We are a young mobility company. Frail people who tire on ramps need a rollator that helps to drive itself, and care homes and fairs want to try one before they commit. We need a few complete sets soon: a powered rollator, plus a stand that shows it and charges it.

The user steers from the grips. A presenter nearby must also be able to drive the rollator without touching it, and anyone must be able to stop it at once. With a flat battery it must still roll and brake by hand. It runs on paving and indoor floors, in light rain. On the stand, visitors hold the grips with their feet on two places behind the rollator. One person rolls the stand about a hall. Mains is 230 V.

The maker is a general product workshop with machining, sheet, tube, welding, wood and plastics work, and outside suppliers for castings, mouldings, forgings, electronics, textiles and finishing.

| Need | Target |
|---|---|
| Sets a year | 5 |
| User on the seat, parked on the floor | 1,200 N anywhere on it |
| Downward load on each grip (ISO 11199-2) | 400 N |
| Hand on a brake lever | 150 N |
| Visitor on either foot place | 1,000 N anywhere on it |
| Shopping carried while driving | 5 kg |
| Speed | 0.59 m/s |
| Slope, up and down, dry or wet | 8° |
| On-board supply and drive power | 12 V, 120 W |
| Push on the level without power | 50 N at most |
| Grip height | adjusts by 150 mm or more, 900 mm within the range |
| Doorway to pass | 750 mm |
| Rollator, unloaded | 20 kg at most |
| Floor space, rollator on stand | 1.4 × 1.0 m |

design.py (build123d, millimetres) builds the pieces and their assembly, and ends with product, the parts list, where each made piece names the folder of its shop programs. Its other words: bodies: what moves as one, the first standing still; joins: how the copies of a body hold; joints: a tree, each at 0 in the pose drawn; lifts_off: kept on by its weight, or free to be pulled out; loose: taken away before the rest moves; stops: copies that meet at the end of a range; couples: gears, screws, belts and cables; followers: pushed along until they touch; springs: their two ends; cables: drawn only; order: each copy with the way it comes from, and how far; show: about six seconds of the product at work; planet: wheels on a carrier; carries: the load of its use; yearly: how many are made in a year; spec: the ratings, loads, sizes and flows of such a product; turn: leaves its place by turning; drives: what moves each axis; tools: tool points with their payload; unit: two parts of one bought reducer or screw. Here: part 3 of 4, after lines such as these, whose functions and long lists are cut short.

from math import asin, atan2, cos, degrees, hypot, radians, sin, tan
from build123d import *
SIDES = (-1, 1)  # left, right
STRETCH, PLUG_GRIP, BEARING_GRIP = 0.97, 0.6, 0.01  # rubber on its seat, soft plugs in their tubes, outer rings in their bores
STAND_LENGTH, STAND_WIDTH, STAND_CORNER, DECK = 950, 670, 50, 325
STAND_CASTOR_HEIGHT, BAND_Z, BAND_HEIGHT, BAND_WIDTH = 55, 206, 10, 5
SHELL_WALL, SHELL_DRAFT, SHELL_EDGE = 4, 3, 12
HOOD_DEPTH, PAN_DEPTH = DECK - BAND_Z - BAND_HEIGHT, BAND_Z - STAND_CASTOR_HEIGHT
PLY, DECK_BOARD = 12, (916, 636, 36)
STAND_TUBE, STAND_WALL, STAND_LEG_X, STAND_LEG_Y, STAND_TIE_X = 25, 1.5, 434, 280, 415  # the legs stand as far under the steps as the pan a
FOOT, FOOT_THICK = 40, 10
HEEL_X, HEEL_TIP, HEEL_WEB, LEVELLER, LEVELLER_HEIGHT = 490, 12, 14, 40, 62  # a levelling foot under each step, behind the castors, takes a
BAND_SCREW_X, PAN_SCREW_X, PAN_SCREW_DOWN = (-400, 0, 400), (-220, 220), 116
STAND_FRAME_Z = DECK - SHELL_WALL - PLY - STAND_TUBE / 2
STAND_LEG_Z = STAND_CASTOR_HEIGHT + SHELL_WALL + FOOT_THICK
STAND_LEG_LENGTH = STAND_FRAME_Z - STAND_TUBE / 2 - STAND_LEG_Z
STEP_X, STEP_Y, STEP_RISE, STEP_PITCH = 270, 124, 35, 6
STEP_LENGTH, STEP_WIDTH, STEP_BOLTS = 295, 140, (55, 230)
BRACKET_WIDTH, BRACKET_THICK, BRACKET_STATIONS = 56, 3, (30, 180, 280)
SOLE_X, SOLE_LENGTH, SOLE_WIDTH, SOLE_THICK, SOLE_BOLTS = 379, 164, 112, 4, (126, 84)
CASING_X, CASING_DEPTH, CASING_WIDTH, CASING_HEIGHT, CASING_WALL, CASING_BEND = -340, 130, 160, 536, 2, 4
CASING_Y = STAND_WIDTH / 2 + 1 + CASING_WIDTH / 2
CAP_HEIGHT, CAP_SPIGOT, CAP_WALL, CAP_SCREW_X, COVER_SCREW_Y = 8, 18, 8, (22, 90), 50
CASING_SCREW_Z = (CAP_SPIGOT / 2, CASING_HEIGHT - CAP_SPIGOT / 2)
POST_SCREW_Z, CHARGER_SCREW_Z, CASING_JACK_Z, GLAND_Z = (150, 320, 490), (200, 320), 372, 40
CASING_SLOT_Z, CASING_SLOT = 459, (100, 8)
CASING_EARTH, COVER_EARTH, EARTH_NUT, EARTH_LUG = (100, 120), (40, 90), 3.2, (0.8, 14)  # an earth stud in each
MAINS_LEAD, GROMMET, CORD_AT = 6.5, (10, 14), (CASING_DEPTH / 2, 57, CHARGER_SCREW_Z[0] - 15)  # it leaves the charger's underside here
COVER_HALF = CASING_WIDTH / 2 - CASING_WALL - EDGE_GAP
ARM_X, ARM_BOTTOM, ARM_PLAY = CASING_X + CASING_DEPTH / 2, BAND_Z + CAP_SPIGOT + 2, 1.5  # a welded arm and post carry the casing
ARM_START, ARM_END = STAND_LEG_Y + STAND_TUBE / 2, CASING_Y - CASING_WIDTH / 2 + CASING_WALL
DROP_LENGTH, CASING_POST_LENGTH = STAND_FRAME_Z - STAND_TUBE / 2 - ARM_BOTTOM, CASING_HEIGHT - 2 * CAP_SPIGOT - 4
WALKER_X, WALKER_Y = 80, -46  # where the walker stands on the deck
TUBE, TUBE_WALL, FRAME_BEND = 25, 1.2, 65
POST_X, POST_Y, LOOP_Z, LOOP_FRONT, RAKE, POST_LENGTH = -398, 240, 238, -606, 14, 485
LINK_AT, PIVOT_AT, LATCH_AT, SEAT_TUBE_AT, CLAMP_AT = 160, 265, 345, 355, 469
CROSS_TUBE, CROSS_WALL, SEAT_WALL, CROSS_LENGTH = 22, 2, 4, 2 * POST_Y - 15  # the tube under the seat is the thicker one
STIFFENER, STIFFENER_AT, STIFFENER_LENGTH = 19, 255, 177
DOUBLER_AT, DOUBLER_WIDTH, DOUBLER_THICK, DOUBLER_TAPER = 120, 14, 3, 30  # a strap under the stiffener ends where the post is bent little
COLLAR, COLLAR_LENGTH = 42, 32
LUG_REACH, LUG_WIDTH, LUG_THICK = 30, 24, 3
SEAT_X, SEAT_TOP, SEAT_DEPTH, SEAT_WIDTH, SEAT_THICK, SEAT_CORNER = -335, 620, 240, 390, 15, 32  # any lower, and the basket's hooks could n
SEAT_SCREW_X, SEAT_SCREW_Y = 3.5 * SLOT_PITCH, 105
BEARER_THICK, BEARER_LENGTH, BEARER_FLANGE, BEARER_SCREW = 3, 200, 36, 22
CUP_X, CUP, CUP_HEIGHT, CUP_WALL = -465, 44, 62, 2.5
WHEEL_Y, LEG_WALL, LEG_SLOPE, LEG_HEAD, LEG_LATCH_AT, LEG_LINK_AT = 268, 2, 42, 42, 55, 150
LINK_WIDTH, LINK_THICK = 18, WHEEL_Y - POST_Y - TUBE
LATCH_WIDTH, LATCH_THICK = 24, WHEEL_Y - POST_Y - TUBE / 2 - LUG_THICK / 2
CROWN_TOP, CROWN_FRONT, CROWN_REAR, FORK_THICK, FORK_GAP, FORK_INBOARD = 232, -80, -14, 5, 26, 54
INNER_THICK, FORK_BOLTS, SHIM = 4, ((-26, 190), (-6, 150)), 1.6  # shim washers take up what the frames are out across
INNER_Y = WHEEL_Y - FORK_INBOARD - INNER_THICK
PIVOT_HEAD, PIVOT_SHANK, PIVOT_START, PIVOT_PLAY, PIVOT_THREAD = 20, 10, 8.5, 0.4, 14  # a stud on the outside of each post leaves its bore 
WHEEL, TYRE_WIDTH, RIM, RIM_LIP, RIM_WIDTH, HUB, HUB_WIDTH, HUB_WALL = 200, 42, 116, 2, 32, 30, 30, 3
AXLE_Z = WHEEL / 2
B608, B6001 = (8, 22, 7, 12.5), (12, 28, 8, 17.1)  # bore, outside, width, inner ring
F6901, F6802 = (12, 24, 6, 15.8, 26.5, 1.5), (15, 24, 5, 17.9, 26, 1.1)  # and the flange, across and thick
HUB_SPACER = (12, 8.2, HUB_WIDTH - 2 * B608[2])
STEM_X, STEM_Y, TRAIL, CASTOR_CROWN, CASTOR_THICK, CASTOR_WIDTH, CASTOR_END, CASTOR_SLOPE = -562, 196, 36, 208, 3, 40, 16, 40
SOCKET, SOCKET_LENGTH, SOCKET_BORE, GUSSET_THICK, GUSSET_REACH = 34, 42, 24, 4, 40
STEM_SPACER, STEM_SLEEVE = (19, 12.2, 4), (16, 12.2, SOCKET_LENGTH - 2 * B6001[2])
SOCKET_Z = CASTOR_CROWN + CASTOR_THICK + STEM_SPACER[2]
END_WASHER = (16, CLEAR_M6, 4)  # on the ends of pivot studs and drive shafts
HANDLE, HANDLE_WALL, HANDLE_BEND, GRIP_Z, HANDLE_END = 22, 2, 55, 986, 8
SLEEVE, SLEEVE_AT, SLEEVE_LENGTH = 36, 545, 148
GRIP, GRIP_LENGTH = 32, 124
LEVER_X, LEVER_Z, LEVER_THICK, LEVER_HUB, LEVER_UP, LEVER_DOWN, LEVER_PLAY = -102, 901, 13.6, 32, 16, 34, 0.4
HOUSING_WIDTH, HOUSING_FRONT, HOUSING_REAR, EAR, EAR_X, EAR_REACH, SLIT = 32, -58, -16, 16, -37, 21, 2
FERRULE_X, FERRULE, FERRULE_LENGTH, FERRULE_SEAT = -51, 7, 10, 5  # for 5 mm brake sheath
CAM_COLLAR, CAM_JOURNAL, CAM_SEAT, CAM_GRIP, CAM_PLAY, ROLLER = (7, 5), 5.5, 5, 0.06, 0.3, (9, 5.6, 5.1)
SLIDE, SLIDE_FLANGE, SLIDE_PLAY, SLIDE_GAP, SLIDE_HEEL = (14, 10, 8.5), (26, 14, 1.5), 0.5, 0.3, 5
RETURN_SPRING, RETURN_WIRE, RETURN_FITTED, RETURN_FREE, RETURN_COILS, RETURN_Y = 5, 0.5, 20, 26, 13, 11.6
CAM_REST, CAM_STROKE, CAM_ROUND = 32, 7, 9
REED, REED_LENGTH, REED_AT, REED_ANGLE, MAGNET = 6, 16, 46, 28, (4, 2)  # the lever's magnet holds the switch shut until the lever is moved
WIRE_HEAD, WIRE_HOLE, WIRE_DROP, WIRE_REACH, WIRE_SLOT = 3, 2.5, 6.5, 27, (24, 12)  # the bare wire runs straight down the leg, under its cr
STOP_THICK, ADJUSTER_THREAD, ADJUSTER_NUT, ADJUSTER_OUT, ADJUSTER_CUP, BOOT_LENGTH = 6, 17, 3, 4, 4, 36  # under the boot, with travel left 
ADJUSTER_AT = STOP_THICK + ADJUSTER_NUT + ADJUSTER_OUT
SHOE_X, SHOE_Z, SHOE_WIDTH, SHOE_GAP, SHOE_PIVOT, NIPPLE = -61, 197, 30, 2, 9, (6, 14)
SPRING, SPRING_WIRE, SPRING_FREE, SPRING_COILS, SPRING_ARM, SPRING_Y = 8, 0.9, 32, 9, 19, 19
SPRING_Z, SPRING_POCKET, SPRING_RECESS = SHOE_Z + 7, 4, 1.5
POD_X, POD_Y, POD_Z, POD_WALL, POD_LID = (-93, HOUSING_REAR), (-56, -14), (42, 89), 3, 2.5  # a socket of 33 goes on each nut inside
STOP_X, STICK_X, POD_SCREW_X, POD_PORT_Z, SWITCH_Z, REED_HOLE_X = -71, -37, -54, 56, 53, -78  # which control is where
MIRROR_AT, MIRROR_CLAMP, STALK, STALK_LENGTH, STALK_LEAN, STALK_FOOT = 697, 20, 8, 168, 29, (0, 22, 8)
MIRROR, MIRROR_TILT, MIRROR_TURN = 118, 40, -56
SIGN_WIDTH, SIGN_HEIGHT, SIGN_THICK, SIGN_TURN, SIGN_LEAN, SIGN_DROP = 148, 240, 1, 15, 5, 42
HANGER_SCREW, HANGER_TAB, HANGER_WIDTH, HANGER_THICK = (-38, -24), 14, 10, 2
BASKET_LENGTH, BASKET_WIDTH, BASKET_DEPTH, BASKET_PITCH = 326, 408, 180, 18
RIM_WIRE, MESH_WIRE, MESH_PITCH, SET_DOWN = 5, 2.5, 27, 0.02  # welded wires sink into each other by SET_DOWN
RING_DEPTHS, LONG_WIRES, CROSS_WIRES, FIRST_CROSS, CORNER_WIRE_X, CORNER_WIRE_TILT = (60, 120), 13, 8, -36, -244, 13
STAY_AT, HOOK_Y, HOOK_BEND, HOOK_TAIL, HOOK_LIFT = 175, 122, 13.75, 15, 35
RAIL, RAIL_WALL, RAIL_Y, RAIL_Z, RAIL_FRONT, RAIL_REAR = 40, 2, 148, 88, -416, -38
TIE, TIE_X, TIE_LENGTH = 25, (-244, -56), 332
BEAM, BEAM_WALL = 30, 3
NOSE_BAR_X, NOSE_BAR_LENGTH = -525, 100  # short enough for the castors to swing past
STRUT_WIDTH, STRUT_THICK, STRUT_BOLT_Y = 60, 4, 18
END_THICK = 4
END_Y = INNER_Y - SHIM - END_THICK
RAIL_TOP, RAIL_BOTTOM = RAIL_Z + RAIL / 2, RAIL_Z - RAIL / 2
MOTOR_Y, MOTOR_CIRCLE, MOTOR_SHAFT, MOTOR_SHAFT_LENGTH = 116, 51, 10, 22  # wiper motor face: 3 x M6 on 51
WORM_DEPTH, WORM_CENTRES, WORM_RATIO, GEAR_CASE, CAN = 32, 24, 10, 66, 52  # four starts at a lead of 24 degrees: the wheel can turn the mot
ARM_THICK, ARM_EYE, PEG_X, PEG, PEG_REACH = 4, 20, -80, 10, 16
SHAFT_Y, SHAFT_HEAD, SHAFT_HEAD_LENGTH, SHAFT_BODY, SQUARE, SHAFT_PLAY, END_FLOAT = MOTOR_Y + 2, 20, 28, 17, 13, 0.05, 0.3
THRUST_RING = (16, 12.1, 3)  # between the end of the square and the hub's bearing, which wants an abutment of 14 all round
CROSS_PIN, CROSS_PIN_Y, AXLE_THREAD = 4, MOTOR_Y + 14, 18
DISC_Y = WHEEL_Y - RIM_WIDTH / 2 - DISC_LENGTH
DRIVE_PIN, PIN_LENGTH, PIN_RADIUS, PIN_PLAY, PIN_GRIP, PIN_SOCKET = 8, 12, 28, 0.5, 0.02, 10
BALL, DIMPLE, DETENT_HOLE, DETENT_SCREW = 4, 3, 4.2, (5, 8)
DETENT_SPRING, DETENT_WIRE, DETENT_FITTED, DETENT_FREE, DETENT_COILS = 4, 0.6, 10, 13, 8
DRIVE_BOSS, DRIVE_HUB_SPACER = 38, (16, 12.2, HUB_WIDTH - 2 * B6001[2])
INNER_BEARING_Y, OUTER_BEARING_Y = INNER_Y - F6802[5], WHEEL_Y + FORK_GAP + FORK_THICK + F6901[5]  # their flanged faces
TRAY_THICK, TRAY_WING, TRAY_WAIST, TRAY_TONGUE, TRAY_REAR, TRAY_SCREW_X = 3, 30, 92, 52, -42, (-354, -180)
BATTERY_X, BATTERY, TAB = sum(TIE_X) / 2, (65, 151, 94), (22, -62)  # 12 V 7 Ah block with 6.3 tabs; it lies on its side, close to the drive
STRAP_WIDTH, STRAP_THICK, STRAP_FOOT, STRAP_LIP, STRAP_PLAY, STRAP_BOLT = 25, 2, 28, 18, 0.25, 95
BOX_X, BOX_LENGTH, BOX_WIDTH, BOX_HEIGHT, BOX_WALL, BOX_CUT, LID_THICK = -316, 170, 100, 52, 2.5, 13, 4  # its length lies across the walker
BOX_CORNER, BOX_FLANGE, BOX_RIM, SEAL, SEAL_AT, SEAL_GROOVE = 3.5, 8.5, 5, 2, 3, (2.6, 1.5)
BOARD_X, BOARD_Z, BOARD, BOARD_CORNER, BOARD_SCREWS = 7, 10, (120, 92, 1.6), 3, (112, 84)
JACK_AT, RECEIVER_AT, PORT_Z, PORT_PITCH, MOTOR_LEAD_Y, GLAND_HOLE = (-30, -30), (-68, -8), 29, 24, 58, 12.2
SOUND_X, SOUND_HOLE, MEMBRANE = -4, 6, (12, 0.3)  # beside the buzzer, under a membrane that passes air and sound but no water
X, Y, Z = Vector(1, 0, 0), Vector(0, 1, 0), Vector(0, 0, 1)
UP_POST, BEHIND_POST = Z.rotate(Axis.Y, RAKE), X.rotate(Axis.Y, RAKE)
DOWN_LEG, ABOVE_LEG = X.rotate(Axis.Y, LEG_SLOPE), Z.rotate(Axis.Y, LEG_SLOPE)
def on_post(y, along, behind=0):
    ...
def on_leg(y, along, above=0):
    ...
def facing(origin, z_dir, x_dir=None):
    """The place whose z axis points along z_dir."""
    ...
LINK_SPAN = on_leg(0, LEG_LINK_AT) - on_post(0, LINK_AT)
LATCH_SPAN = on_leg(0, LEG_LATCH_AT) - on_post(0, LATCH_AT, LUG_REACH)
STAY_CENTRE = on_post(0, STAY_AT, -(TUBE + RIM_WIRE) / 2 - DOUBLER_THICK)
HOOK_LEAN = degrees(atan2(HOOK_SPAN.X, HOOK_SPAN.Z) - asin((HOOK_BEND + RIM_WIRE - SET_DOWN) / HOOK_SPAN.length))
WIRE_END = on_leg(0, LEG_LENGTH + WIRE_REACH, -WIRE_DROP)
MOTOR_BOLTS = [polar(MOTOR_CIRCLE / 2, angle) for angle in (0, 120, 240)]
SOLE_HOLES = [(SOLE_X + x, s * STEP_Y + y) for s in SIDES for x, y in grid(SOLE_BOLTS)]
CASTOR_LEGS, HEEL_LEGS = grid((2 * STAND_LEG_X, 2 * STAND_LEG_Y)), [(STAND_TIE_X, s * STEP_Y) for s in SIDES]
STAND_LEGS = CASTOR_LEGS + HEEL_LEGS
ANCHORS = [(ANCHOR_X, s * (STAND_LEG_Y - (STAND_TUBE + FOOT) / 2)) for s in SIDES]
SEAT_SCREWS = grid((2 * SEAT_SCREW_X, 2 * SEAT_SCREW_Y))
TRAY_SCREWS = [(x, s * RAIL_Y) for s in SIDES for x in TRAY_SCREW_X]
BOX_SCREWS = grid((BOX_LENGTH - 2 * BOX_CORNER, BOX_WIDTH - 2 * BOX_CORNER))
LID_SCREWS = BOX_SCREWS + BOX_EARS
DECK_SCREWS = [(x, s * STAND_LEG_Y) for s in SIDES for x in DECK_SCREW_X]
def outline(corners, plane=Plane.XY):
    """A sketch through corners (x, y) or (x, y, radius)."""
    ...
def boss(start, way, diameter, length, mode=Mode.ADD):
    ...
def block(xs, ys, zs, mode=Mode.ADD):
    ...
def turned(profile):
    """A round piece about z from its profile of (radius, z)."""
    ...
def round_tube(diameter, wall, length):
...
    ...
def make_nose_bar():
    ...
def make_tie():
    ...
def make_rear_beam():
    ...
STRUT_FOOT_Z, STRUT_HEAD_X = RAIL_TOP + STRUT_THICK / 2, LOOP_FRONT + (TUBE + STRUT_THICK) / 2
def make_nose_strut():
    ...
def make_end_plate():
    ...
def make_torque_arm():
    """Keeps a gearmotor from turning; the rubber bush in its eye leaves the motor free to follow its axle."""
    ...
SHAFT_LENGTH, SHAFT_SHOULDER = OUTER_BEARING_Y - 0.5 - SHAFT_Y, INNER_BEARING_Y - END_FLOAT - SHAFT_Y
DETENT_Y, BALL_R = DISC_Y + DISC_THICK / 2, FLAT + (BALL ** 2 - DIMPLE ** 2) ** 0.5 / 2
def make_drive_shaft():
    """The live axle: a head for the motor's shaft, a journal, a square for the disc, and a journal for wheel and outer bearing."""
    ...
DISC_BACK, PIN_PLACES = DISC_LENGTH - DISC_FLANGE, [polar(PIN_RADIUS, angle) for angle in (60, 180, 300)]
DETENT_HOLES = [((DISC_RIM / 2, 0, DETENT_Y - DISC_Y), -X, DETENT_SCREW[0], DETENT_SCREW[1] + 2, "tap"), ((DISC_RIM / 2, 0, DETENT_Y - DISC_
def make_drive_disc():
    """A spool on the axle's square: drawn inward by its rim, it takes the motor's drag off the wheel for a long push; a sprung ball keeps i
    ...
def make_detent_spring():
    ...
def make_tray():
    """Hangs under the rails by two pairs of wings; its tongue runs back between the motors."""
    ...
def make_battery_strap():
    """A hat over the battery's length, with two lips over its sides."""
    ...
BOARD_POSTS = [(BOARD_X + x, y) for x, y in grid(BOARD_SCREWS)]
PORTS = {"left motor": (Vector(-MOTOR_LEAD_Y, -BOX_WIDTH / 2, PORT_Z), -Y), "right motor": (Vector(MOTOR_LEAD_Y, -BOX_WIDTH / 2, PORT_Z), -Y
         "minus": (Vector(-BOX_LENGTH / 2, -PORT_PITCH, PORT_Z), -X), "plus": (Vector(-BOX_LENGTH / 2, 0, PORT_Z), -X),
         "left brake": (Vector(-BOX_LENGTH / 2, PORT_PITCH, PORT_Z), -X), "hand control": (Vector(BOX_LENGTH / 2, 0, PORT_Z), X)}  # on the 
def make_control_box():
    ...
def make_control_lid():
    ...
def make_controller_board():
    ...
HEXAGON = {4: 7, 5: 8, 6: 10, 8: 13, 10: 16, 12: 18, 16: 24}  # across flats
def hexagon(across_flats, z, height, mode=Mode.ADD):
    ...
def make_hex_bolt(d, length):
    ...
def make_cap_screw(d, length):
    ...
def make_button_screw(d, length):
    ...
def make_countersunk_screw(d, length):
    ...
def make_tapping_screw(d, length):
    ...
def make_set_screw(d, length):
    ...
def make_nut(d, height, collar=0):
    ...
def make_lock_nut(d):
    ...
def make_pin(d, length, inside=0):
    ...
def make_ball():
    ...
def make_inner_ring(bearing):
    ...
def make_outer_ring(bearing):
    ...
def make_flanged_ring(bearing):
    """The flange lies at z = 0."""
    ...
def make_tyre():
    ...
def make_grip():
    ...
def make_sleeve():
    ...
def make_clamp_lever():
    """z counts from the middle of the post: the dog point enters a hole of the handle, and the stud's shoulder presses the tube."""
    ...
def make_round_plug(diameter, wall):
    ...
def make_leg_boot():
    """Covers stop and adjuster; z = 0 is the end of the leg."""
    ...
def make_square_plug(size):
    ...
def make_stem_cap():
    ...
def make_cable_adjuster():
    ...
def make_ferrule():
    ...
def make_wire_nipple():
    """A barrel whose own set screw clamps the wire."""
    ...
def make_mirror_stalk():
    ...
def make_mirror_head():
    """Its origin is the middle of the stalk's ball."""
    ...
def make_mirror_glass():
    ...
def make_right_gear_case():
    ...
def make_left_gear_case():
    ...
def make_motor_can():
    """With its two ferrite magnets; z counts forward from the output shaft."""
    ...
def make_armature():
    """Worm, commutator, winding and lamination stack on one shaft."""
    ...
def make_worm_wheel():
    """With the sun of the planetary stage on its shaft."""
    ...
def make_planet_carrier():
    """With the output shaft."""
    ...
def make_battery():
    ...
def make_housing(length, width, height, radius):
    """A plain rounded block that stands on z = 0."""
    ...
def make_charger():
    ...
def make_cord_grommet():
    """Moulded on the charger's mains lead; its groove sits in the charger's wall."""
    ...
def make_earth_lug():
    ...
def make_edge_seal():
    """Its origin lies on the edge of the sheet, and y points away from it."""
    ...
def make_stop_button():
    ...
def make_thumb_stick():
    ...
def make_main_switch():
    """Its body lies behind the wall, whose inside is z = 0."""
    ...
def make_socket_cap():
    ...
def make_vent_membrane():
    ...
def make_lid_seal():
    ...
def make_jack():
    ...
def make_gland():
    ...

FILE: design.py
def make_arm_bush():
    """z = 0 is the face of the arm that lies on the motor."""
    r, lip, hole = ARM_EYE / 2 + 0.2, ARM_EYE / 2 + 2, STRETCH * PEG / 2
    return turned([(hole, -3), (lip, -3, 1), (lip, 0), (r, 0), (r, ARM_THICK), (lip, ARM_THICK), (lip, ARM_THICK + 3, 1), (hole, ARM_THICK + 3)])


def make_stand_castor():
    with BuildPart() as piece:
        extrude(outline([(-14, 48), (-14, 40), (10, 12, 4), (24, 14, 4), (18, 48)], Plane.XZ), 15.5, both=True)
        block((-20, 40), (-13, 13), (0, 44), Mode.SUBTRACT)
        boss((0, 0, 46), Z, 38, STAND_CASTOR_HEIGHT - 46)
        boss((0, 0, STAND_CASTOR_HEIGHT), Z, 10, 15)
        boss((15, -15.5, 20), Y, 6, 31)
    return piece.part


def make_levelling_foot():
    with BuildPart() as piece:
        add(turned([(0, 0), (LEVELLER / 2, 0), (LEVELLER / 2, 5, 2), (8, 10), (5, 10), (5, LEVELLER_HEIGHT), (0, LEVELLER_HEIGHT)]))
        hexagon(HEXAGON[10], 10, 6)
    return piece.part


def make_stand_castor_wheel():
    return turned([(3.05, -12.8), (6, -12.8), (6, -12), (20, -12, 3), (20, 12, 3), (6, 12), (6, 12.8), (3.05, 12.8)])


# ---------------------------------------------------------------- where things stand

WALKER = Pos(WALKER_X, WALKER_Y, DECK)
CASING = Pos(CASING_X, CASING_Y, BAND_Z)
BOX = WALKER * Pos(BOX_X, 0, RAIL_BOTTOM) * Rot(0, 0, 90)
LID = BOX * Pos(0, 0, BOX_HEIGHT + LID_THICK)
BASKET = WALKER * Pos(STAY_CENTRE) * Rot(0, BASKET_PITCH, 0) * Pos(SET_DOWN - RIM_WIRE - ring_corners(0, RIM_WIRE)[0][0], 0, 0)
BASKET_FLOOR = 1.5 * MESH_WIRE - SET_DOWN - BASKET_DEPTH
WHEELS = [Vector(0, s * WHEEL_Y, AXLE_Z) for s in SIDES] + [Vector(STEM_X + TRAIL, s * STEM_Y, AXLE_Z) for s in SIDES]
HEEL_Z = STAND_CASTOR_HEIGHT - FOOT_THICK
EARTH_STUDS = [facing((CASING_EARTH[0], CASING_WIDTH / 2 - CASING_WALL, CASING_EARTH[1]), -Y, Z), facing((CASING_DEPTH - CASING_WALL, *COVER_EARTH), -X, Z)]  # on the inside of the casing


def place(origin, z_dir=Z, x_dir=None):
    """A place on the walker."""
    return WALKER * facing(origin, z_dir, x_dir or (X if abs(Vector(z_dir).X) < 0.9 else Z))


def post(side, along=0, behind=0):
    return WALKER * Pos(on_post(side * POST_Y, along, behind)) * Rot(0, RAKE, 0)


def wheel(centre, outward=0):
    """On a wheel's axle, z pointing away from the middle of the walker."""
    way = Y if centre.Y > 0 else -Y
    return place(centre + way * outward, way)


def axle(side, y, x=0, z=AXLE_Z, way=1):
    """On a line across the walker at the distance y from its middle; z points outward, or inward with way = -1."""
    return place((x, side * y, z), Y * side * way)


def bolt_line(side, y, point, way=1):
    return axle(side, y, point.X, point.Z, way)


def stem(side, z, way=1):
    return place((STEM_X, side * STEM_Y, z), Z * way)


def lever(side):
    return WALKER * Pos(LEVER_X, side * POST_Y, LEVER_Z)


def return_seat(side):
    return Vector(LEVER_X - CAM_REST + SLIDE_HEEL, side * (POST_Y + RETURN_Y), LEVER_Z)


def leg_head(side, out=0, drop=0):
    """On the end of a rear leg; z points out of it, and x to its underside."""
    return place(on_leg(side * WHEEL_Y, -LEG_HEAD - out, -drop), -DOWN_LEG, -ABOVE_LEG)


def spring_seat(side):
    return Vector(SHOE_X + SPRING_ARM, side * (WHEEL_Y - SPRING_Y), SPRING_Z)


def detent(side, out=0):
    """The middle of the detent's ball, or a place further out in its hole."""
    return Vector(BALL_R + out, side * DETENT_Y, AXLE_Z)


def in_pod(x, z, way):
    return lever(1) * facing((x, POD_MIDDLE[1], z), way, X if way.Z else Z)


def step(side):
    return Pos(STEP_X, side * STEP_Y, DECK + SOLE_THICK + STEP_RISE) * Rot(0, -STEP_PITCH, 0)


def motor(side):
    return place((0, side * (MOTOR_Y - WORM_DEPTH), AXLE_Z - WORM_CENTRES), -X)


STALK_PLACE = post(1, MIRROR_AT) * Pos(STALK_FOOT) * Rot(0, -STALK_LEAN, 0)
MIRROR_PLACE = Pos((STALK_PLACE * Pos(0, 0, STALK_LENGTH)).position) * Rot(0, 0, MIRROR_TURN) * Rot(0, MIRROR_TILT, 0)
HANGER_PLACE = lever(-1) * facing((HANGER_SCREW[0], HOUSING_WIDTH / 2 + HANGER_THICK, HANGER_SCREW[1]), -Y, X)

if __name__ == "__main__":
    def each(places, piece):
        return [where * piece for where in places]

    REAR, FRONT = WHEELS[:2], WHEELS[2:]
    LEG_OUT, LEG_IN, FORK_OUT = WHEEL_Y + TUBE / 2, WHEEL_Y - TUBE / 2, WHEEL_Y + FORK_GAP + FORK_THICK
    EAR_Z, HALF_HOUSING = GRIP_Z + EAR_REACH, HOUSING_WIDTH / 2
    UPSIDE_DOWN = Rot(180, 0, 0)
    nut_m4, nut_m5, nut_m6, nut_m8 = (make_lock_nut(d) for d in (4, 5, 6, 8))
    stand_castors = [Pos(x, y) * Rot(0, 0, -60) for x, y in CASTOR_LEGS]
    washer_m6, washer_m8 = round_tube(12, 2.8, SHIM), round_tube(16, 3.8, 1.6)
    wheel_bearings = [wheel(centre, out) for centre in FRONT for out in (-HUB_WIDTH / 2, HUB_SPACER[2] / 2)]
    hub_bearings = [wheel(centre, out) for centre in REAR for out in (-HUB_WIDTH / 2, DRIVE_HUB_SPACER[2] / 2)]
    inner_bearings, outer_bearings = [axle(s, INNER_BEARING_Y) for s in SIDES], [axle(s, OUTER_BEARING_Y, way=-1) for s in SIDES]
    ports = [BOX * facing(at, way, Z) for at, way in PORTS.values()]
    earth_studs = [CASING * stud for stud in EARTH_STUDS]
    stem_bearings = [stem(s, SOCKET_Z + z) for s in SIDES for z in (0, SOCKET_LENGTH - B6001[2])]

    assembly = Compound(children=[
        *each([Pos(0, s * STAND_LEG_Y, STAND_FRAME_Z) for s in SIDES], make_stand_rail()),  # Stand rail
        *each([Pos(x, 0, STAND_FRAME_Z) * Rot(0, 0, 90) for x in (-STAND_TIE_X, STAND_TIE_X)], make_stand_tie()),  # Stand tie
        *each([Pos(x, y, STAND_LEG_Z + STAND_LEG_LENGTH / 2) * Rot(0, 90, 0) for x, y in STAND_LEGS], make_stand_leg()),  # Stand leg
        *each([Pos(x, y, STAND_LEG_Z - FOOT_THICK) for x, y in STAND_LEGS], make_foot()),  # Foot
        *each([Pos(x, y, DECK - SHELL_WALL - PLY - FOOT_THICK) for x, y in ANCHORS], make_foot()),  # Strap anchor

        facing((ARM_X, STAND_LEG_Y, ARM_BOTTOM + DROP_LENGTH / 2), Y, Z) * make_casing_drop(),  # Casing drop-1
        facing((ARM_X, (ARM_START + ARM_END) / 2, ARM_BOTTOM + STAND_TUBE / 2), Z, Y) * make_casing_arm(),  # Casing arm-1
        facing((ARM_X, ARM_END + STAND_TUBE / 2, ARM_BOTTOM + CASING_POST_LENGTH / 2), -Y, Z) * make_casing_post(),  # Casing post-1
        Pos(0, 0, DECK - SHELL_WALL - PLY) * make_deck_board(),  # Deck board-1
        *each([Pos(x, y, STAND_FRAME_Z + STAND_TUBE / 2 - STAND_WALL) * UPSIDE_DOWN for x, y in DECK_SCREWS], make_tapping_screw(3.9, 13)),  # Deck screw
        Pos(0, 0, DECK - HOOD_DEPTH) * make_hood(),  # Hood-1
        Pos(0, 0, BAND_Z) * make_band(),  # Band-1
        PAN_PLACE * make_pan(),  # Pan-1
        *each([pan_side(s) * Pos(0, 0, -PLY) for s in SIDES], make_batten()),  # Batten
        *each(PAN_SCREWS, make_tapping_screw(3.5, 16)),  # Pan screw
        *each([pan_side(s) * Pos(x, BAND_HEIGHT / 2, BAND_WIDTH - 0.5) for s in SIDES for x in BAND_SCREW_X], make_tapping_screw(3.5, 16)),  # Band screw
        *each(stand_castors, make_stand_castor()),  # Stand castor
        *each([where * facing((15, 0, 20), Y) for where in stand_castors], make_stand_castor_wheel()),  # Stand castor wheel
        Pos(0, 0, HEEL_Z) * make_heel(),  # Heel-1
        *each([Pos(x, y, HEEL_Z) * UPSIDE_DOWN for x, y in HEEL_LEGS], make_hex_bolt(10, 25)),  # Heel bolt
        *each([Pos(HEEL_X, y) for _, y in HEEL_LEGS], make_levelling_foot()),  # Levelling foot
        *each([Pos(HEEL_X, y, HEEL_Z) * UPSIDE_DOWN for _, y in HEEL_LEGS], make_nut(10, 5)),  # Levelling nut
        *each([Pos(SOLE_X, s * STEP_Y, DECK) for s in SIDES], make_sole_plate()),  # Sole plate
        *each([step(s) for s in SIDES], make_step_bracket()),  # Step bracket
        *each([Pos(x, y, DECK + SOLE_THICK) for x, y in SOLE_HOLES], make_hex_bolt(8, 35)),  # Sole bolt
        *each([Pos(x, y, DECK - SHELL_WALL - PLY) * UPSIDE_DOWN for x, y in SOLE_HOLES], washer_m8),  # Sole washer
        *each([Pos(x, y, DECK - SHELL_WALL - PLY - 1.6) * UPSIDE_DOWN for x, y in SOLE_HOLES], nut_m8),  # Sole nut
        *each([step(s) for s in SIDES], make_step_board()),  # Step board
        *each([step(s) * Pos(x, 0, PLY) for s in SIDES for x in STEP_BOLTS], make_button_screw(6, 25)),  # Step screw
        *each([step(s) * Pos(x, 0, -BRACKET_THICK) * UPSIDE_DOWN for s in SIDES for x in STEP_BOLTS], nut_m6),  # Step nut
        CASING * make_casing(),  # Casing-1
        CASING * facing((CASING_WALL, 0, CASING_SLOT_Z), X, Z) * make_casing_window(),  # Casing window-1
        CASING * Pos(0, 0, CASING_HEIGHT) * make_casing_cap(),  # Casing cap-1
        CASING * UPSIDE_DOWN * make_casing_floor(),  # Casing floor-1
        CASING * facing((CASING_DEPTH - CASING_WALL, 0, 0), X, Y) * make_casing_cover(),  # Casing cover-1
        *each([CASING * Pos(CASING_DEPTH - CASING_WALL / 2, s * COVER_HALF) * Rot(0, 0, 90 - 90 * s) for s in SIDES], make_edge_seal()),  # Edge seal
        *each([stud * Pos(0, 0, -CASING_WALL) * UPSIDE_DOWN for stud in earth_studs], make_button_screw(4, 16)),  # Earth screw
        *each(earth_studs, make_nut(4, EARTH_NUT)),  # Earth nut
        *each([stud * Pos(0, 0, EARTH_NUT) for stud in earth_studs], make_earth_lug()),  # Earth lug
        *each([stud * Pos(0, 0, EARTH_NUT + EARTH_LUG[0]) for stud in earth_studs], nut_m4),  # Earth lock nut
        *each([CASING * facing((x, CASING_WIDTH / 2, z), Y) for x in CAP_SCREW_X for z in CASING_SCREW_Z], make_tapping_screw(3.5, 9.5)),  # Cap screw
        *each([CASING * facing((CASING_DEPTH, s * COVER_SCREW_Y, z), X) for s in SIDES for z in CASING_SCREW_Z], make_tapping_screw(3.5, 9.5)),  # Cover screw
        *each([CASING * facing((CASING_DEPTH / 2, -CASING_WIDTH / 2, z), -Y) for z in POST_SCREW_Z], make_tapping_screw(4.8, 13)),  # Post screw
        CASING * facing((CASING_DEPTH / 2, CASING_WIDTH / 2 - CASING_WALL, sum(CHARGER_SCREW_Z) / 2), -Y, Z) * make_charger(),  # Charger-1
        CASING * facing(CORD_AT, -Z) * make_cord_grommet(),  # Cord grommet-1
        *each([CASING * facing((CASING_DEPTH / 2, CASING_WIDTH / 2, z), Y) for z in CHARGER_SCREW_Z], make_button_screw(4, 8)),  # Charger screw
        CASING * facing((CASING_DEPTH, 0, GLAND_Z), X) * make_gland(),  # Mains gland-1
        CASING * facing((CASING_DEPTH - CASING_WALL, 0, GLAND_Z), -X) * make_nut(12, 6),  # Gland nut-1
        *each([CASING * facing((0, 0, CASING_JACK_Z), -X), LID * Pos(JACK_AT)], make_jack()),  # Charging socket
        *each([CASING * facing((CASING_WALL, 0, CASING_JACK_Z), X), LID * Pos(*JACK_AT, -LID_THICK) * UPSIDE_DOWN], make_nut(8, 4)),  # Socket nut

        WALKER * make_main_tube(),  # Main tube-1
        place(on_post(0, PIVOT_AT), -UP_POST, Y) * make_cross_tube(),  # Cross tube-1
        place(on_post(0, SEAT_TUBE_AT), -UP_POST, Y) * make_seat_tube(),  # Seat tube-1
        *each([post(s, DOUBLER_AT, -TUBE / 2) * facing((0, 0, 0), -X, Z) for s in SIDES], make_doubler()),  # Doubler
        *each([post(s, STIFFENER_AT, -(TUBE + STIFFENER) / 2 - DOUBLER_THICK) for s in SIDES], make_stiffener()),  # Stiffener
        *each([post(s, STIFFENER_AT + STIFFENER_LENGTH, -(TUBE + STIFFENER) / 2 - DOUBLER_THICK) for s in SIDES], make_round_plug(STIFFENER, TUBE_WALL)),  # Stiffener plug
        *each([post(s, POST_LENGTH - COLLAR_LENGTH) * Rot(0, 0, 90 * s) for s in SIDES], make_collar()),  # Collar
        *each([post(s, LATCH_AT) * facing((0, LUG_THICK / 2, 0), -Y, X) for s in SIDES], make_latch_lug()),  # Latch lug
        *each([place((LOOP_FRONT + FRAME_BEND, s * (POST_Y - FRAME_BEND), LOOP_Z - s * GUSSET_THICK / 2), Z * s) for s in SIDES], make_gusset()),  # Gusset
        *each([stem(s, SOCKET_Z) for s in SIDES], make_castor_socket()),  # Castor socket
        *each([place((SEAT_X, s * SEAT_SCREW_Y, SEAT_TOP - SEAT_THICK)) for s in SIDES], make_seat_bearer()),  # Seat bearer
        place((SEAT_X, 0, SEAT_TOP - SEAT_THICK)) * make_seat(),  # Seat-1
        *each([place((SEAT_X + x, y, SEAT_TOP)) for x, y in SEAT_SCREWS], make_countersunk_screw(6, 30)),  # Seat screw
        *each([place((SEAT_X + x, y, SEAT_TOP - SEAT_THICK - BEARER_THICK), -Z) for x, y in SEAT_SCREWS], nut_m6),  # Seat nut
        place((CUP_X, -POST_Y, LOOP_Z)) * make_stick_cup(),  # Stick cup-1
        place((CUP_X, -POST_Y, LOOP_Z + TUBE / 2 + 4)) * make_button_screw(6, 40),  # Cup screw-1
        place((CUP_X, -POST_Y, LOOP_Z - TUBE / 2), -Z) * nut_m6,  # Cup nut-1

        *each([place(on_leg(s * WHEEL_Y, 0), -Y, DOWN_LEG) for s in SIDES], make_rear_leg()),  # Rear leg
        place((0, -WHEEL_Y, 0)) * make_left_fork(),  # Left fork-1
        place((0, WHEEL_Y, 0)) * make_right_fork(),  # Right fork-1
        *each([place((0, s * (INNER_Y + INNER_THICK / 2) + INNER_THICK / 2, 0), -Y) for s in SIDES], make_inner_cheek()),  # Inner cheek
        *each([leg_head(s) for s in SIDES], make_cable_stop()),  # Cable stop
        *each([leg_head(s) for s in SIDES], make_leg_boot()),  # Leg boot
        *each([place(on_post(s * POST_Y, PIVOT_AT), Y * s, UP_POST) for s in SIDES], make_pivot_stud()),  # Pivot stud
        *each([bolt_line(s, LEG_OUT, on_leg(0, 0)) for s in SIDES], make_pivot_washer()),  # Pivot washer
        *each([bolt_line(s, LEG_OUT + END_WASHER[2], on_leg(0, 0)) for s in SIDES], make_button_screw(6, 16)),  # Pivot screw
        *each([place(on_post(s * (LEG_IN - LINK_THICK / 2), LINK_AT), Y, LINK_SPAN) for s in SIDES], make_fold_link()),  # Fold link
        *each([bolt_line(s, y, at) for s in SIDES for y, at in ((LEG_IN, on_post(0, LINK_AT)), (LEG_OUT, on_leg(0, LEG_LINK_AT)))], make_button_screw(6, 40)),  # Link screw
        *each([bolt_line(s, y - TUBE - LINK_THICK, at, -1) for s in SIDES for y, at in ((LEG_IN, on_post(0, LINK_AT)), (LEG_OUT, on_leg(0, LEG_LINK_AT)))], nut_m6),  # Link nut
        *each([place(on_post(s * (LEG_IN - LATCH_THICK / 2), LATCH_AT, LUG_REACH), Y, LATCH_SPAN) for s in SIDES], make_fold_latch()),  # Fold latch
        *each([bolt_line(s, LEG_IN, on_post(0, LATCH_AT, LUG_REACH)) for s in SIDES], make_button_screw(6, 25)),  # Latch screw
        *each([bolt_line(s, LEG_OUT, on_leg(0, LEG_LATCH_AT)) for s in SIDES], make_button_screw(6, 50)),  # Latch pin
        *each([bolt_line(s, y, at, -1) for s in SIDES for y, at in ((POST_Y - LUG_THICK / 2, on_post(0, LATCH_AT, LUG_REACH)), (LEG_IN - LATCH_THICK, on_leg(0, LEG_LATCH_AT)))], nut_m6),  # Latch nut

        *each([wheel(centre) for centre in REAR], make_drive_hub()),  # Drive hub
        *each([wheel(centre) for centre in FRONT], make_hub()),  # Hub
        *each([wheel(centre) for centre in WHEELS], make_tyre()),  # Tyre
        *each(hub_bearings, make_outer_ring(B6001)),  # Hub bearing outer
        *each(hub_bearings, make_inner_ring(B6001)),  # Hub bearing inner
        *each([wheel(centre, -DRIVE_HUB_SPACER[2] / 2) for centre in REAR], make_drive_hub_spacer()),  # Drive hub spacer
        *each([wheel(centre, HUB_WIDTH / 2) for centre in REAR], make_drive_spacer()),  # Drive spacer
        *each([wheel(centre, -HUB_WIDTH / 2 - THRUST_RING[2]) for centre in REAR], make_thrust_ring()),  # Thrust ring
        *each(wheel_bearings, make_outer_ring(B608)),  # Wheel bearing outer
        *each(wheel_bearings, make_inner_ring(B608)),  # Wheel bearing inner
        *each([wheel(centre, -HUB_SPACER[2] / 2) for centre in FRONT], make_hub_spacer()),  # Hub spacer
        *each([wheel(centre, out) for centre in FRONT for out in (-FORK_GAP, HUB_WIDTH / 2)], make_wheel_spacer()),  # Wheel spacer
        *each([wheel(centre, FORK_GAP + CASTOR_THICK) for centre in FRONT], make_hex_bolt(8, 70)),  # Front axle
        *each([wheel(centre, -FORK_GAP - CASTOR_THICK) * UPSIDE_DOWN for centre in FRONT], nut_m8),  # Front axle nut
        *each([stem(s, 0) for s in SIDES], make_castor_crown()),  # Castor crown
        *each([place((STEM_X, s * STEM_Y + y, 0), -Y) for s in SIDES for y in (-FORK_GAP, FORK_GAP + CASTOR_THICK)], make_castor_cheek()),  # Castor cheek
        *each([stem(s, CASTOR_CROWN, -1) for s in SIDES], make_hex_bolt(12, 70)),  # Stem
        *each(stem_bearings, make_outer_ring(B6001)),  # Stem bearing outer
        *each(stem_bearings, make_inner_ring(B6001)),  # Stem bearing inner
        *each([stem(s, SOCKET_Z + z) for s in SIDES for z in (-STEM_SPACER[2], SOCKET_LENGTH)], make_stem_spacer()),  # Stem spacer
        *each([stem(s, SOCKET_Z + B6001[2]) for s in SIDES], make_stem_sleeve()),  # Stem sleeve
        *each([stem(s, SOCKET_Z + SOCKET_LENGTH + STEM_SPACER[2]) for s in SIDES], make_lock_nut(12)),  # Stem nut
        *each([stem(s, SOCKET_Z + SOCKET_LENGTH) for s in SIDES], make_stem_cap()),  # Stem cap

        *each([post(s) for s in SIDES], make_handle_tube()),  # Handle tube
        *each([post(s, SLEEVE_AT) for s in SIDES], make_sleeve()),  # Sleeve
        *each([place((HANDLE_END - GRIP_LENGTH, s * POST_Y, GRIP_Z), X) for s in SIDES], make_grip()),  # Grip
        *each([post(s, CLAMP_AT) * facing((0, 0, 0), Y * s, -X - Z) for s in SIDES], make_clamp_lever()),  # Clamp lever
        lever(-1) * make_brake_housing(),  # Brake housing-1
        lever(1) * make_control_housing(),  # Control housing-1
        *each([axle(s, POST_Y + EAR / 2, LEVER_X + EAR_X, EAR_Z) for s in SIDES], make_button_screw(4, 25)),  # Housing screw
        *each([axle(s, POST_Y - EAR / 2, LEVER_X + EAR_X, EAR_Z, -1) for s in SIDES], nut_m4),  # Housing nut
        *each([lever(s) for s in SIDES], make_brake_lever()),  # Brake lever
        *each([axle(s, POST_Y + HALF_HOUSING, LEVER_X, LEVER_Z) for s in SIDES], make_button_screw(5, 40)),  # Lever screw
        *each([axle(s, POST_Y - HALF_HOUSING, LEVER_X, LEVER_Z, -1) for s in SIDES], nut_m5),  # Lever nut
        *each([axle(s, POST_Y, LEVER_X - CAM_REST, LEVER_Z) for s in SIDES], make_cam_pin()),  # Cam pin
        *each([axle(s, POST_Y + way * (CAM_SHOULDER + CAM_COLLAR[1] / 2 - ROLLER[2]) / 2, LEVER_X - CAM_REST, LEVER_Z, way) for s in SIDES for way in (1, -1)], make_cam_roller()),  # Cam roller
        *each([axle(s, POST_Y + way * (HALF_HOUSING + SLIDE_GAP), LEVER_X - CAM_REST, LEVER_Z, way) for s in SIDES for way in (1, -1)], make_cam_slide()),  # Cam slide
        *each([place(return_seat(s), X) for s in SIDES], make_return_spring()),  # Return spring
        *each([lever(s) * facing((-CAM_REST, 0, 0), X) for s in SIDES], round_tube(WIRE_HEAD, 0.7, WIRE_HEAD)),  # Wire head
        *each([lever(s) * facing((FERRULE_X, 0, 0), -X) for s in SIDES], make_ferrule()),  # Ferrule
        *each([lever(s) * facing(REED_WAY * MAGNET_AT, REED_WAY) for s in SIDES], make_pin(*MAGNET)),  # Lever magnet
        *each([lever(s) * facing(REED_WAY * REED_AT, REED_WAY) for s in SIDES], make_pin(REED, REED_LENGTH)),  # Brake switch
        in_pod(STOP_X, POD_Z[1], Z) * make_stop_button(),  # Stop button-1
        in_pod(STICK_X, POD_Z[1], Z) * make_thumb_stick(),  # Thumb stick-1
        *each([in_pod(x, POD_Z[1] - POD_WALL, -Z) for x in (STOP_X, STICK_X)], make_nut(16, 8)),  # Pod nut
        in_pod(POD_X[1] - POD_WALL, SWITCH_Z, X) * make_main_switch(),  # Main switch-1
        in_pod(POD_X[1], SWITCH_Z, X) * make_nut(6, 3),  # Switch nut-1
        lever(1) * Pos(0, 0, POD_Z[0]) * make_pod_lid(),  # Pod lid-1
        *each([lever(1) * Pos(*at, POD_Z[0]) * UPSIDE_DOWN for at in POD_SCREWS], make_tapping_screw(2.9, 9.5)),  # Pod screw
        *each([leg_head(s, ADJUSTER_AT, WIRE_DROP) for s in SIDES], make_cable_adjuster()),  # Cable adjuster
        *each([leg_head(s, STOP_THICK, WIRE_DROP) * Rot(0, 0, 30) for s in SIDES], make_nut(6, ADJUSTER_NUT)),  # Adjuster nut
        *each([place((SHOE_X, s * WHEEL_Y, SHOE_Z)) for s in SIDES], make_brake_shoe()),  # Brake shoe
        *each([place(WIRE_END + Y * s * WHEEL_Y, Y * -s, DOWN_LEG) for s in SIDES], make_wire_nipple()),  # Wire nipple
        *each([place(spring_seat(s)) for s in SIDES], make_shoe_spring()),  # Shoe spring
        *each([axle(s, WHEEL_Y, SHOE_X, SHOE_Z) for s in SIDES], make_shoe_pivot()),  # Shoe pivot
        *each([axle(s, FORK_OUT, SHOE_X, SHOE_Z) for s in SIDES], make_cap_screw(6, 100)),  # Shoe bolt
        *each([axle(s, INNER_Y, SHOE_X, SHOE_Z, -1) for s in SIDES], nut_m6),  # Shoe nut
        post(1, MIRROR_AT) * make_mirror_clamp(),  # Mirror clamp-1
        post(1, MIRROR_AT) * facing((-EAR / 2, -EAR_REACH, MIRROR_CLAMP / 2), -X) * make_button_screw(4, 25),  # Mirror screw-1
        post(1, MIRROR_AT) * facing((EAR / 2, -EAR_REACH, MIRROR_CLAMP / 2), X, Z) * nut_m4,  # Mirror nut-1
        STALK_PLACE * make_mirror_stalk(),  # Mirror stalk-1
        MIRROR_PLACE * make_mirror_head(),  # Mirror head-1
        MIRROR_PLACE * make_mirror_glass(),  # Mirror glass-1
        HANGER_PLACE * make_sign_hanger(),  # Sign hanger-1
        HANGER_PLACE * UPSIDE_DOWN * make_tapping_screw(2.9, 9.5),  # Hanger screw-1
        HANGER_PLACE * SIGN_SEAT * Pos(0, -SIGN_HEIGHT / 2, -SIGN_THICK) * make_sign(),  # Sign-1

        BASKET * make_basket_rim(),  # Basket rim-1
        BASKET * Pos(0, 0, -RING_DEPTHS[0]) * make_upper_ring(),  # Upper ring-1
        BASKET * Pos(0, 0, -RING_DEPTHS[1]) * make_lower_ring(),  # Lower ring-1
        *each([BASKET * Pos(FIRST_CROSS - n * MESH_PITCH, 0, -BASKET_DEPTH) for n in range(CROSS_WIRES)], make_cross_wire()),  # Cross wire
        BASKET * Pos(CORNER_WIRE_X, 0, -BASKET_DEPTH) * Rot(0, -CORNER_WIRE_TILT, 0) * make_corner_wire(),  # Corner wire-1
        *each([BASKET * Pos(0, (n - LONG_WIRES // 2) * MESH_PITCH) for n in range(LONG_WIRES)], make_long_wire()),  # Long wire
        BASKET * make_basket_rest(),  # Basket rest-1
        place(STAY_CENTRE) * make_basket_stay(),  # Basket stay-1
        *each([place(on_post(s * HOOK_Y, PIVOT_AT)) * Rot(0, HOOK_LEAN, 0) * Pos(0, 0, (CROSS_TUBE + RIM_WIRE) / 2 - HOOK_BEND) for s in SIDES], make_basket_hook()),  # Basket hook
        BASKET * Pos(-95, 0, BASKET_FLOOR) * make_housing(130, 320, 115, 30),  # Loaf-1
        BASKET * Pos(-207, 2 * MESH_PITCH, BASKET_FLOOR) * make_housing(90, 220, 80, 25),  # Bag-1
        BASKET * Pos(-204, -4 * MESH_PITCH, BASKET_FLOOR) * make_housing(84, 100, 70, 12),  # Packet-1

        *each([place((RAIL_X, s * RAIL_Y, RAIL_Z)) for s in SIDES], make_rail()),  # Rail
        *each([axle(s, RAIL_Y - RAIL / 2, PEG_X, RAIL_Z, -1) for s in SIDES], make_torque_peg()),  # Torque peg
        place((RAIL_FRONT + RAIL / 2, 0, RAIL_Z), Z, Y) * make_front_bar(),  # Front bar-1
        place(((RAIL_FRONT + SPINE_FRONT) / 2, 0, RAIL_Z)) * make_spine(),  # Spine-1
        place((NOSE_BAR_X, 0, RAIL_Z), Z, Y) * make_nose_bar(),  # Nose bar-1
        *each([place((NOSE_BAR_X, s * STRUT_BOLT_Y, RAIL_BOTTOM)) for s in SIDES], make_bar_sleeve()),  # Bar sleeve
        WALKER * make_nose_strut(),  # Nose strut-1
        *each([place((x, 0, RAIL_TOP + TIE / 2), Z, Y) for x in TIE_X], make_tie()),  # Tie
        place((TIE_X[1] + TIE / 2, 0, RAIL_TOP + BEAM), -Z, Y) * make_rear_beam(),  # Rear beam-1
        *each([place((0, s * (END_Y + END_THICK / 2) + END_THICK / 2, 0), -Y) for s in SIDES], make_end_plate()),  # End plate
        *each([axle(s, TIE_LENGTH / 2, x, RAIL_TOP + TIE / 2) for s in SIDES for x in TIE_X], make_square_plug(TIE)),  # Tie plug
        *each([place((x, s * RAIL_Y, RAIL_Z), way) for s in SIDES for x, way in ((RAIL_FRONT, -X), (RAIL_REAR, X))]
              + [axle(s, NOSE_BAR_LENGTH / 2, NOSE_BAR_X, RAIL_Z) for s in SIDES], make_square_plug(RAIL)),  # Rail plug
        *each([axle(s, END_Y, x, z, -1) for s in SIDES for x, z in FORK_BOLTS], make_cap_screw(6, 20)),  # Fork screw
        *each([axle(s, END_Y + END_THICK, x, z) for s in SIDES for x, z in FORK_BOLTS], washer_m6),  # Fork shim
        *each([axle(s, INNER_Y + INNER_THICK, x, z) for s in SIDES for x, z in FORK_BOLTS], nut_m6),  # Fork nut
        *each([place((LOOP_FRONT - TUBE / 2, s * STRUT_BOLT_Y, LOOP_Z), -X) for s in SIDES], make_button_screw(6, 40)),  # Strut screw
        *each([place((STRUT_HEAD_X + STRUT_THICK / 2, s * STRUT_BOLT_Y, LOOP_Z), X) for s in SIDES]
              + [place((NOSE_BAR_X, s * STRUT_BOLT_Y, RAIL_TOP + STRUT_THICK)) for s in SIDES], washer_m6),  # Strut washer
        *each([place((NOSE_BAR_X, s * STRUT_BOLT_Y, RAIL_TOP + STRUT_THICK + SHIM)) for s in SIDES], make_button_screw(6, 55)),  # Nose screw
        *each([place((STRUT_HEAD_X + STRUT_THICK / 2 + SHIM, s * STRUT_BOLT_Y, LOOP_Z), X) for s in SIDES]
              + [place((NOSE_BAR_X, s * STRUT_BOLT_Y, RAIL_BOTTOM), -Z) for s in SIDES], nut_m6),  # Strut nut

        *each([place((0, s * (MOTOR_Y + ARM_THICK / 2) + ARM_THICK / 2, AXLE_Z), -Y) for s in SIDES], make_torque_arm()),  # Torque arm

        *each([axle(s, MOTOR_Y, PEG_X, RAIL_Z) for s in SIDES], make_arm_bush()),  # Arm bush
        *each([axle(s, MOTOR_Y + ARM_THICK, x, AXLE_Z + z) for s in SIDES for x, z in MOTOR_BOLTS], make_cap_screw(6, 16)),  # Motor screw
        place((0, -MOTOR_Y, AXLE_Z)) * make_left_gear_case(),  # Left gear case-1
        place((0, MOTOR_Y, AXLE_Z)) * make_right_gear_case(),  # Right gear case-1
        *each([motor(s) for s in SIDES], make_motor_can()),  # Motor can
        *each([motor(s) for s in SIDES], make_armature()),  # Armature
        *each([axle(s, MOTOR_Y) for s in SIDES], make_worm_wheel()),  # Worm wheel
        *each([axle(s, MOTOR_Y) for s in SIDES], make_planet_carrier()),  # Planet carrier
        *each([axle(s, SHAFT_Y) for s in SIDES], make_drive_shaft()),  # Drive shaft
        *each([place((-SHAFT_HEAD / 2, s * CROSS_PIN_Y, AXLE_Z), X) for s in SIDES], make_pin(CROSS_PIN + 0.04, SHAFT_HEAD, 2.4)),  # Cross pin
        *each(inner_bearings, make_flanged_ring(F6802)),  # Shaft bearing outer
        *each(inner_bearings, make_inner_ring(F6802)),  # Shaft bearing inner
        *each(outer_bearings, make_flanged_ring(F6901)),  # Fork bearing outer
        *each(outer_bearings, make_inner_ring(F6901)),  # Fork bearing inner
        *each([axle(s, OUTER_BEARING_Y) for s in SIDES], make_pivot_washer()),  # Axle washer
        *each([axle(s, OUTER_BEARING_Y + END_WASHER[2]) for s in SIDES], make_hex_bolt(6, 20)),  # Axle bolt
        *each([axle(s, DISC_Y) for s in SIDES], make_drive_disc()),  # Drive disc
        *each([axle(s, DISC_Y + DISC_BACK, x, AXLE_Z + z) for s in SIDES for x, z in PIN_PLACES], make_pin(DRIVE_PIN, PIN_LENGTH)),  # Drive pin
        *each([place(detent(s)) for s in SIDES], make_ball()),  # Detent ball
        *each([place(detent(s, BALL / 2), X) for s in SIDES], make_detent_spring()),  # Detent spring
        *each([place(detent(s, BALL / 2 + DETENT_FITTED + DETENT_SCREW[1]), X) for s in SIDES], make_set_screw(*DETENT_SCREW)),  # Detent screw

        place((0, 0, RAIL_BOTTOM - TRAY_THICK)) * make_tray(),  # Tray-1
        *each([place((x, y, RAIL_BOTTOM - TRAY_THICK), -Z) for x, y in TRAY_SCREWS], make_tapping_screw(4.8, 13)),  # Tray screw
        place((BATTERY_X, BATTERY[2] / 2, RAIL_BOTTOM + BATTERY[0] / 2), -Y, -Z) * make_battery(),  # Battery-1
        place((BATTERY_X, 0, RAIL_BOTTOM), Z, Y) * make_battery_strap(),  # Battery strap-1
        *each([place((BATTERY_X + s * STRAP_BOLT, 0, RAIL_BOTTOM + STRAP_THICK)) for s in SIDES], make_button_screw(5, 12)),  # Strap screw
        *each([place((BATTERY_X + s * STRAP_BOLT, 0, RAIL_BOTTOM - TRAY_THICK), -Z) for s in SIDES], nut_m5),  # Strap nut
        place((BATTERY_X, 0, RAIL_BOTTOM + BATTERY[0] + STRAP_THICK)) * make_housing(22, 36, 14, 2),  # Fuse holder-1
        BOX * make_control_box(),  # Control box-1
        *each([*ports, in_pod(POD_X[0], POD_PORT_Z, -X)], make_gland()),  # Lead gland
        *each([*(port * Pos(0, 0, -BOX_WALL) * UPSIDE_DOWN for port in ports), in_pod(POD_X[0] + POD_WALL, POD_PORT_Z, X)], make_nut(12, 6)),  # Lead gland nut
        *each([BOX * Pos(x, y, -TRAY_THICK) * UPSIDE_DOWN for x, y in BOX_SCREWS], make_tapping_screw(3.5, 13)),  # Box screw
        BOX * Pos(BOARD_X, 0, BOARD_Z) * make_controller_board(),  # Controller board-1
        *each([BOX * Pos(x, y, BOARD_Z + BOARD[2]) for x, y in BOARD_POSTS], make_tapping_screw(2.9, 9.5)),  # Board screw
        BOX * Pos(*RECEIVER_AT, BOX_WALL) * make_housing(24, 30, 10, 1),  # Receiver-1
        BOX * facing((SOUND_X, BOX_WIDTH / 2 - BOX_WALL, PORT_Z), -Y) * make_vent_membrane(),  # Vent membrane-1
        BOX * Pos(0, 0, BOX_HEIGHT - SEAL_GROOVE[1]) * make_lid_seal(),  # Lid seal-1
        BOX * Pos(0, 0, BOX_HEIGHT) * make_control_lid(),  # Control lid-1
        *each([LID * Pos(x, y) for x, y in LID_SCREWS], make_tapping_screw(3.5, 13)),  # Lid screw
        *each([CASING * facing((0, 0, CASING_JACK_Z), -X), LID * Pos(JACK_AT)], make_socket_cap()),  # Socket cap
    ])


# ---------------------------------------------------------------- the product

STEEL, TURNED_STEEL, TUBE_ALLOY, SHEET_ALLOY = "mild steel S235", "free-cutting steel 11SMnPb30", "aluminium 6063-T6", "aluminium 5052-H32"
FRAME_STEEL = "structural steel S355"
BLUE, WHITE, BLACK, ZINC = "#15459a paint", "#eeeef2 paint", "#202022 plastic", "zinc steel"
BLACK_PAINT, STAND_GREY, CASING_GREY = "#1e1e20 paint", "#8f8f84 plastic", "#b4b4ac"
GEARMOTOR = "gearbox motor 12 V 5 A 56 rpm 5.3 Nm, IP65, back-drivable: four-start worm 10:1 and planetary stage 5:1, shaft with cross hole"
CHARGER = "battery charger 230 V to 13.8 V 2 A, potted, IP67, fused, with earth lead and three-core cord"
STAND_CASTOR = "braked swivel castor 40 x 24, 120 kg, with M10 stud"
NAMES = ("left", "right")


def made(material, finish, *names, **more):
    return {name: {"folder": name.lower().replace(" ", "_"), "material": material, "finish": finish, **more} for name in names}


def bought(article, *names, **more):
    return {name: {"bought": article, **more} for name in names}


def thread(male, d, pitch, start, end):
    return {"male": male, "d": d, "pitch": pitch, "from": list(start), "to": list(end)}


def tapped(holes):
    pitches = {5: 0.8, 6: 1, 8: 1.25, 10: 1.5}
    return [thread(False, d, pitches[d], start, Vector(start) + way * depth) for start, way, d, depth, *how in holes if how == ["tap"]]


def every(name, count=1):
    return [f"{name}-{n + 1}" for n in range(count)]


def own(k, *names, count=1):
    """The copies that belong to side or wheel k, where each has count of them."""
    return [f"{name}-{k * count + n + 1}" for name in names for n in range(count)]


def joined(how, names, other):
    return [[name, other, how] for name in names]


def spot(point):
    """A point of the walker in the product's frame."""
    return list((WALKER * Pos(point)).position)


def put(names, way=None, travel=30):
    names = [names] if isinstance(names, str) else names
    return {"put": names, "from": list(way), "travel": travel} if way else {"put": names}


def group(name, steps, way=None, travel=30):
    return [{"group": name, "steps": steps}, put("@" + name, way, travel)]


def copies_in(steps):
    return [name for step in steps for name in (copies_in(step["steps"]) if "steps" in step else step["put"]) if name[0] != "@"]


PIECES = {
    **made(STEEL, BLACK_PAINT, "Stand rail", "Stand tie", "Stand leg", "Casing drop", "Casing arm", "Casing post", "Sole plate", "Step bracket"),
    **made(STEEL, BLACK_PAINT, "Foot", "Strap anchor", folder="foot", threads=tapped(FOOT_HOLES)),
    **made(STEEL, BLACK_PAINT, "Heel", threads=tapped(HEEL_HOLES)),
    **made("ABS", STAND_GREY, "Hood", "Pan"),
    **made("rubber EPDM", "black rubber", "Band"),
    **made("plywood", "plywood", "Deck board", "Batten"),
    **made("plywood", "#48494e paint", "Step board"),
    **made(SHEET_ALLOY, CASING_GREY + " paint", "Casing", "Casing cover"),
    **made("PA12", CASING_GREY + " plastic", "Casing cap", "Casing floor"),
    **made("acrylic", "#2a2c30 plastic", "Casing window"),
    **made(FRAME_STEEL, BLUE, "Main tube", "Cross tube", "Seat tube", "Doubler", "Stiffener", "Rear leg", "Left fork", "Right fork", "Inner cheek", "Castor crown", "Castor cheek"),
    **made(STEEL, BLUE, "Latch lug", "Gusset", "Castor socket", "Seat bearer", "Fold link"),
    **made(FRAME_STEEL, BLUE, "Pivot stud", threads=[thread(False, 6, 1, (0, 0, PIVOT_END), (0, 0, PIVOT_END - PIVOT_THREAD))]),
    **made(STEEL, BLUE, "Collar", threads=tapped(COLLAR_HOLES)),
    **made(STEEL, BLUE, "Cable stop", threads=tapped(STOP_HOLES)),
    **made("HDPE", "#77777a plastic", "Seat"),
    **made("PA12", BLACK, "Hub", "Drive hub", "Fold latch", "Brake housing", "Control housing", "Pod lid", "Brake lever", "Cam slide", "Brake shoe", "Mirror clamp"),
    **made("PA12", "#3a2e24 plastic", "Stick cup"),
    **made("PA12", "#8b8d90 plastic", "Control box", "Control lid"),
    **made(TURNED_STEEL, ZINC, "Hub spacer", "Wheel spacer", "Drive hub spacer", "Drive spacer", "Thrust ring", "Stem spacer", "Stem sleeve", "Shoe pivot", "Cam pin"),
    **made(TURNED_STEEL, ZINC, "Pivot washer", "Axle washer", folder="pivot_washer"),
    **made("brass C360", "brass", "Cam roller"),
    **made(TURNED_STEEL, ZINC, "Drive shaft", threads=[thread(False, 6, 1, (0, 0, SHAFT_LENGTH), (0, 0, SHAFT_LENGTH - AXLE_THREAD))]),
    **made("aluminium 6061-T6", "aluminium", "Drive disc", threads=tapped(DETENT_HOLES)),
    **made(FRAME_STEEL, "chrome", "Handle tube"),
    **made("stainless steel 304", "stainless steel", "Shoe spring", "Return spring", "Detent spring"),
    **made("card", "#b9b4ea plastic", "Sign"),  # laminated
    **made("PA12", "white plastic", "Sign hanger"),
    **made(STEEL, BLACK_PAINT, "Basket rim", "Upper ring", "Lower ring", "Cross wire", "Corner wire", "Long wire", "Basket rest", "Basket stay", "Basket hook"),
    **made(TUBE_ALLOY, WHITE, "Rail", "Front bar", "Spine", "Nose bar", "Tie", "Rear beam"),
    **made("aluminium 6061-T6", WHITE, "Bar sleeve", "Torque peg"),
    **made(SHEET_ALLOY, WHITE, "Nose strut", "End plate"),
    **made(SHEET_ALLOY, "aluminium", "Torque arm", "Tray", "Battery strap"),
    **made("FR4", "green", "Controller board"),
    # Screws across hollow tubes are pins in shear: their lock nuts are run up snug. Axle bolts (10 Nm), pivot, motor and detent screws go in with thread locker.
    **bought("ISO4017 M8x35", "Sole bolt"), **bought("ISO4017 M6x20", "Axle bolt"), **bought("ISO4017 M8x70", "Front axle"),
    **bought("ISO4017 M12x70", "Stem"), **bought("ISO4017 M10x25", "Heel bolt"), **bought("ISO7380 M6x16", "Pivot screw"), **bought("ISO7380 M4x16", "Earth screw"),
    **bought("ISO4762 M6x20", "Fork screw"), **bought("ISO4762 M6x16", "Motor screw"), **bought("ISO4762 M6x100", "Shoe bolt"),
    **bought("ISO7380 M4x8", "Charger screw"), **bought("ISO7380 M4x25", "Housing screw", "Mirror screw"), **bought("ISO7380 M5x12", "Strap screw"),
    **bought("ISO7380 M5x40", "Lever screw"), **bought("ISO7380 M6x25", "Step screw", "Latch screw"),
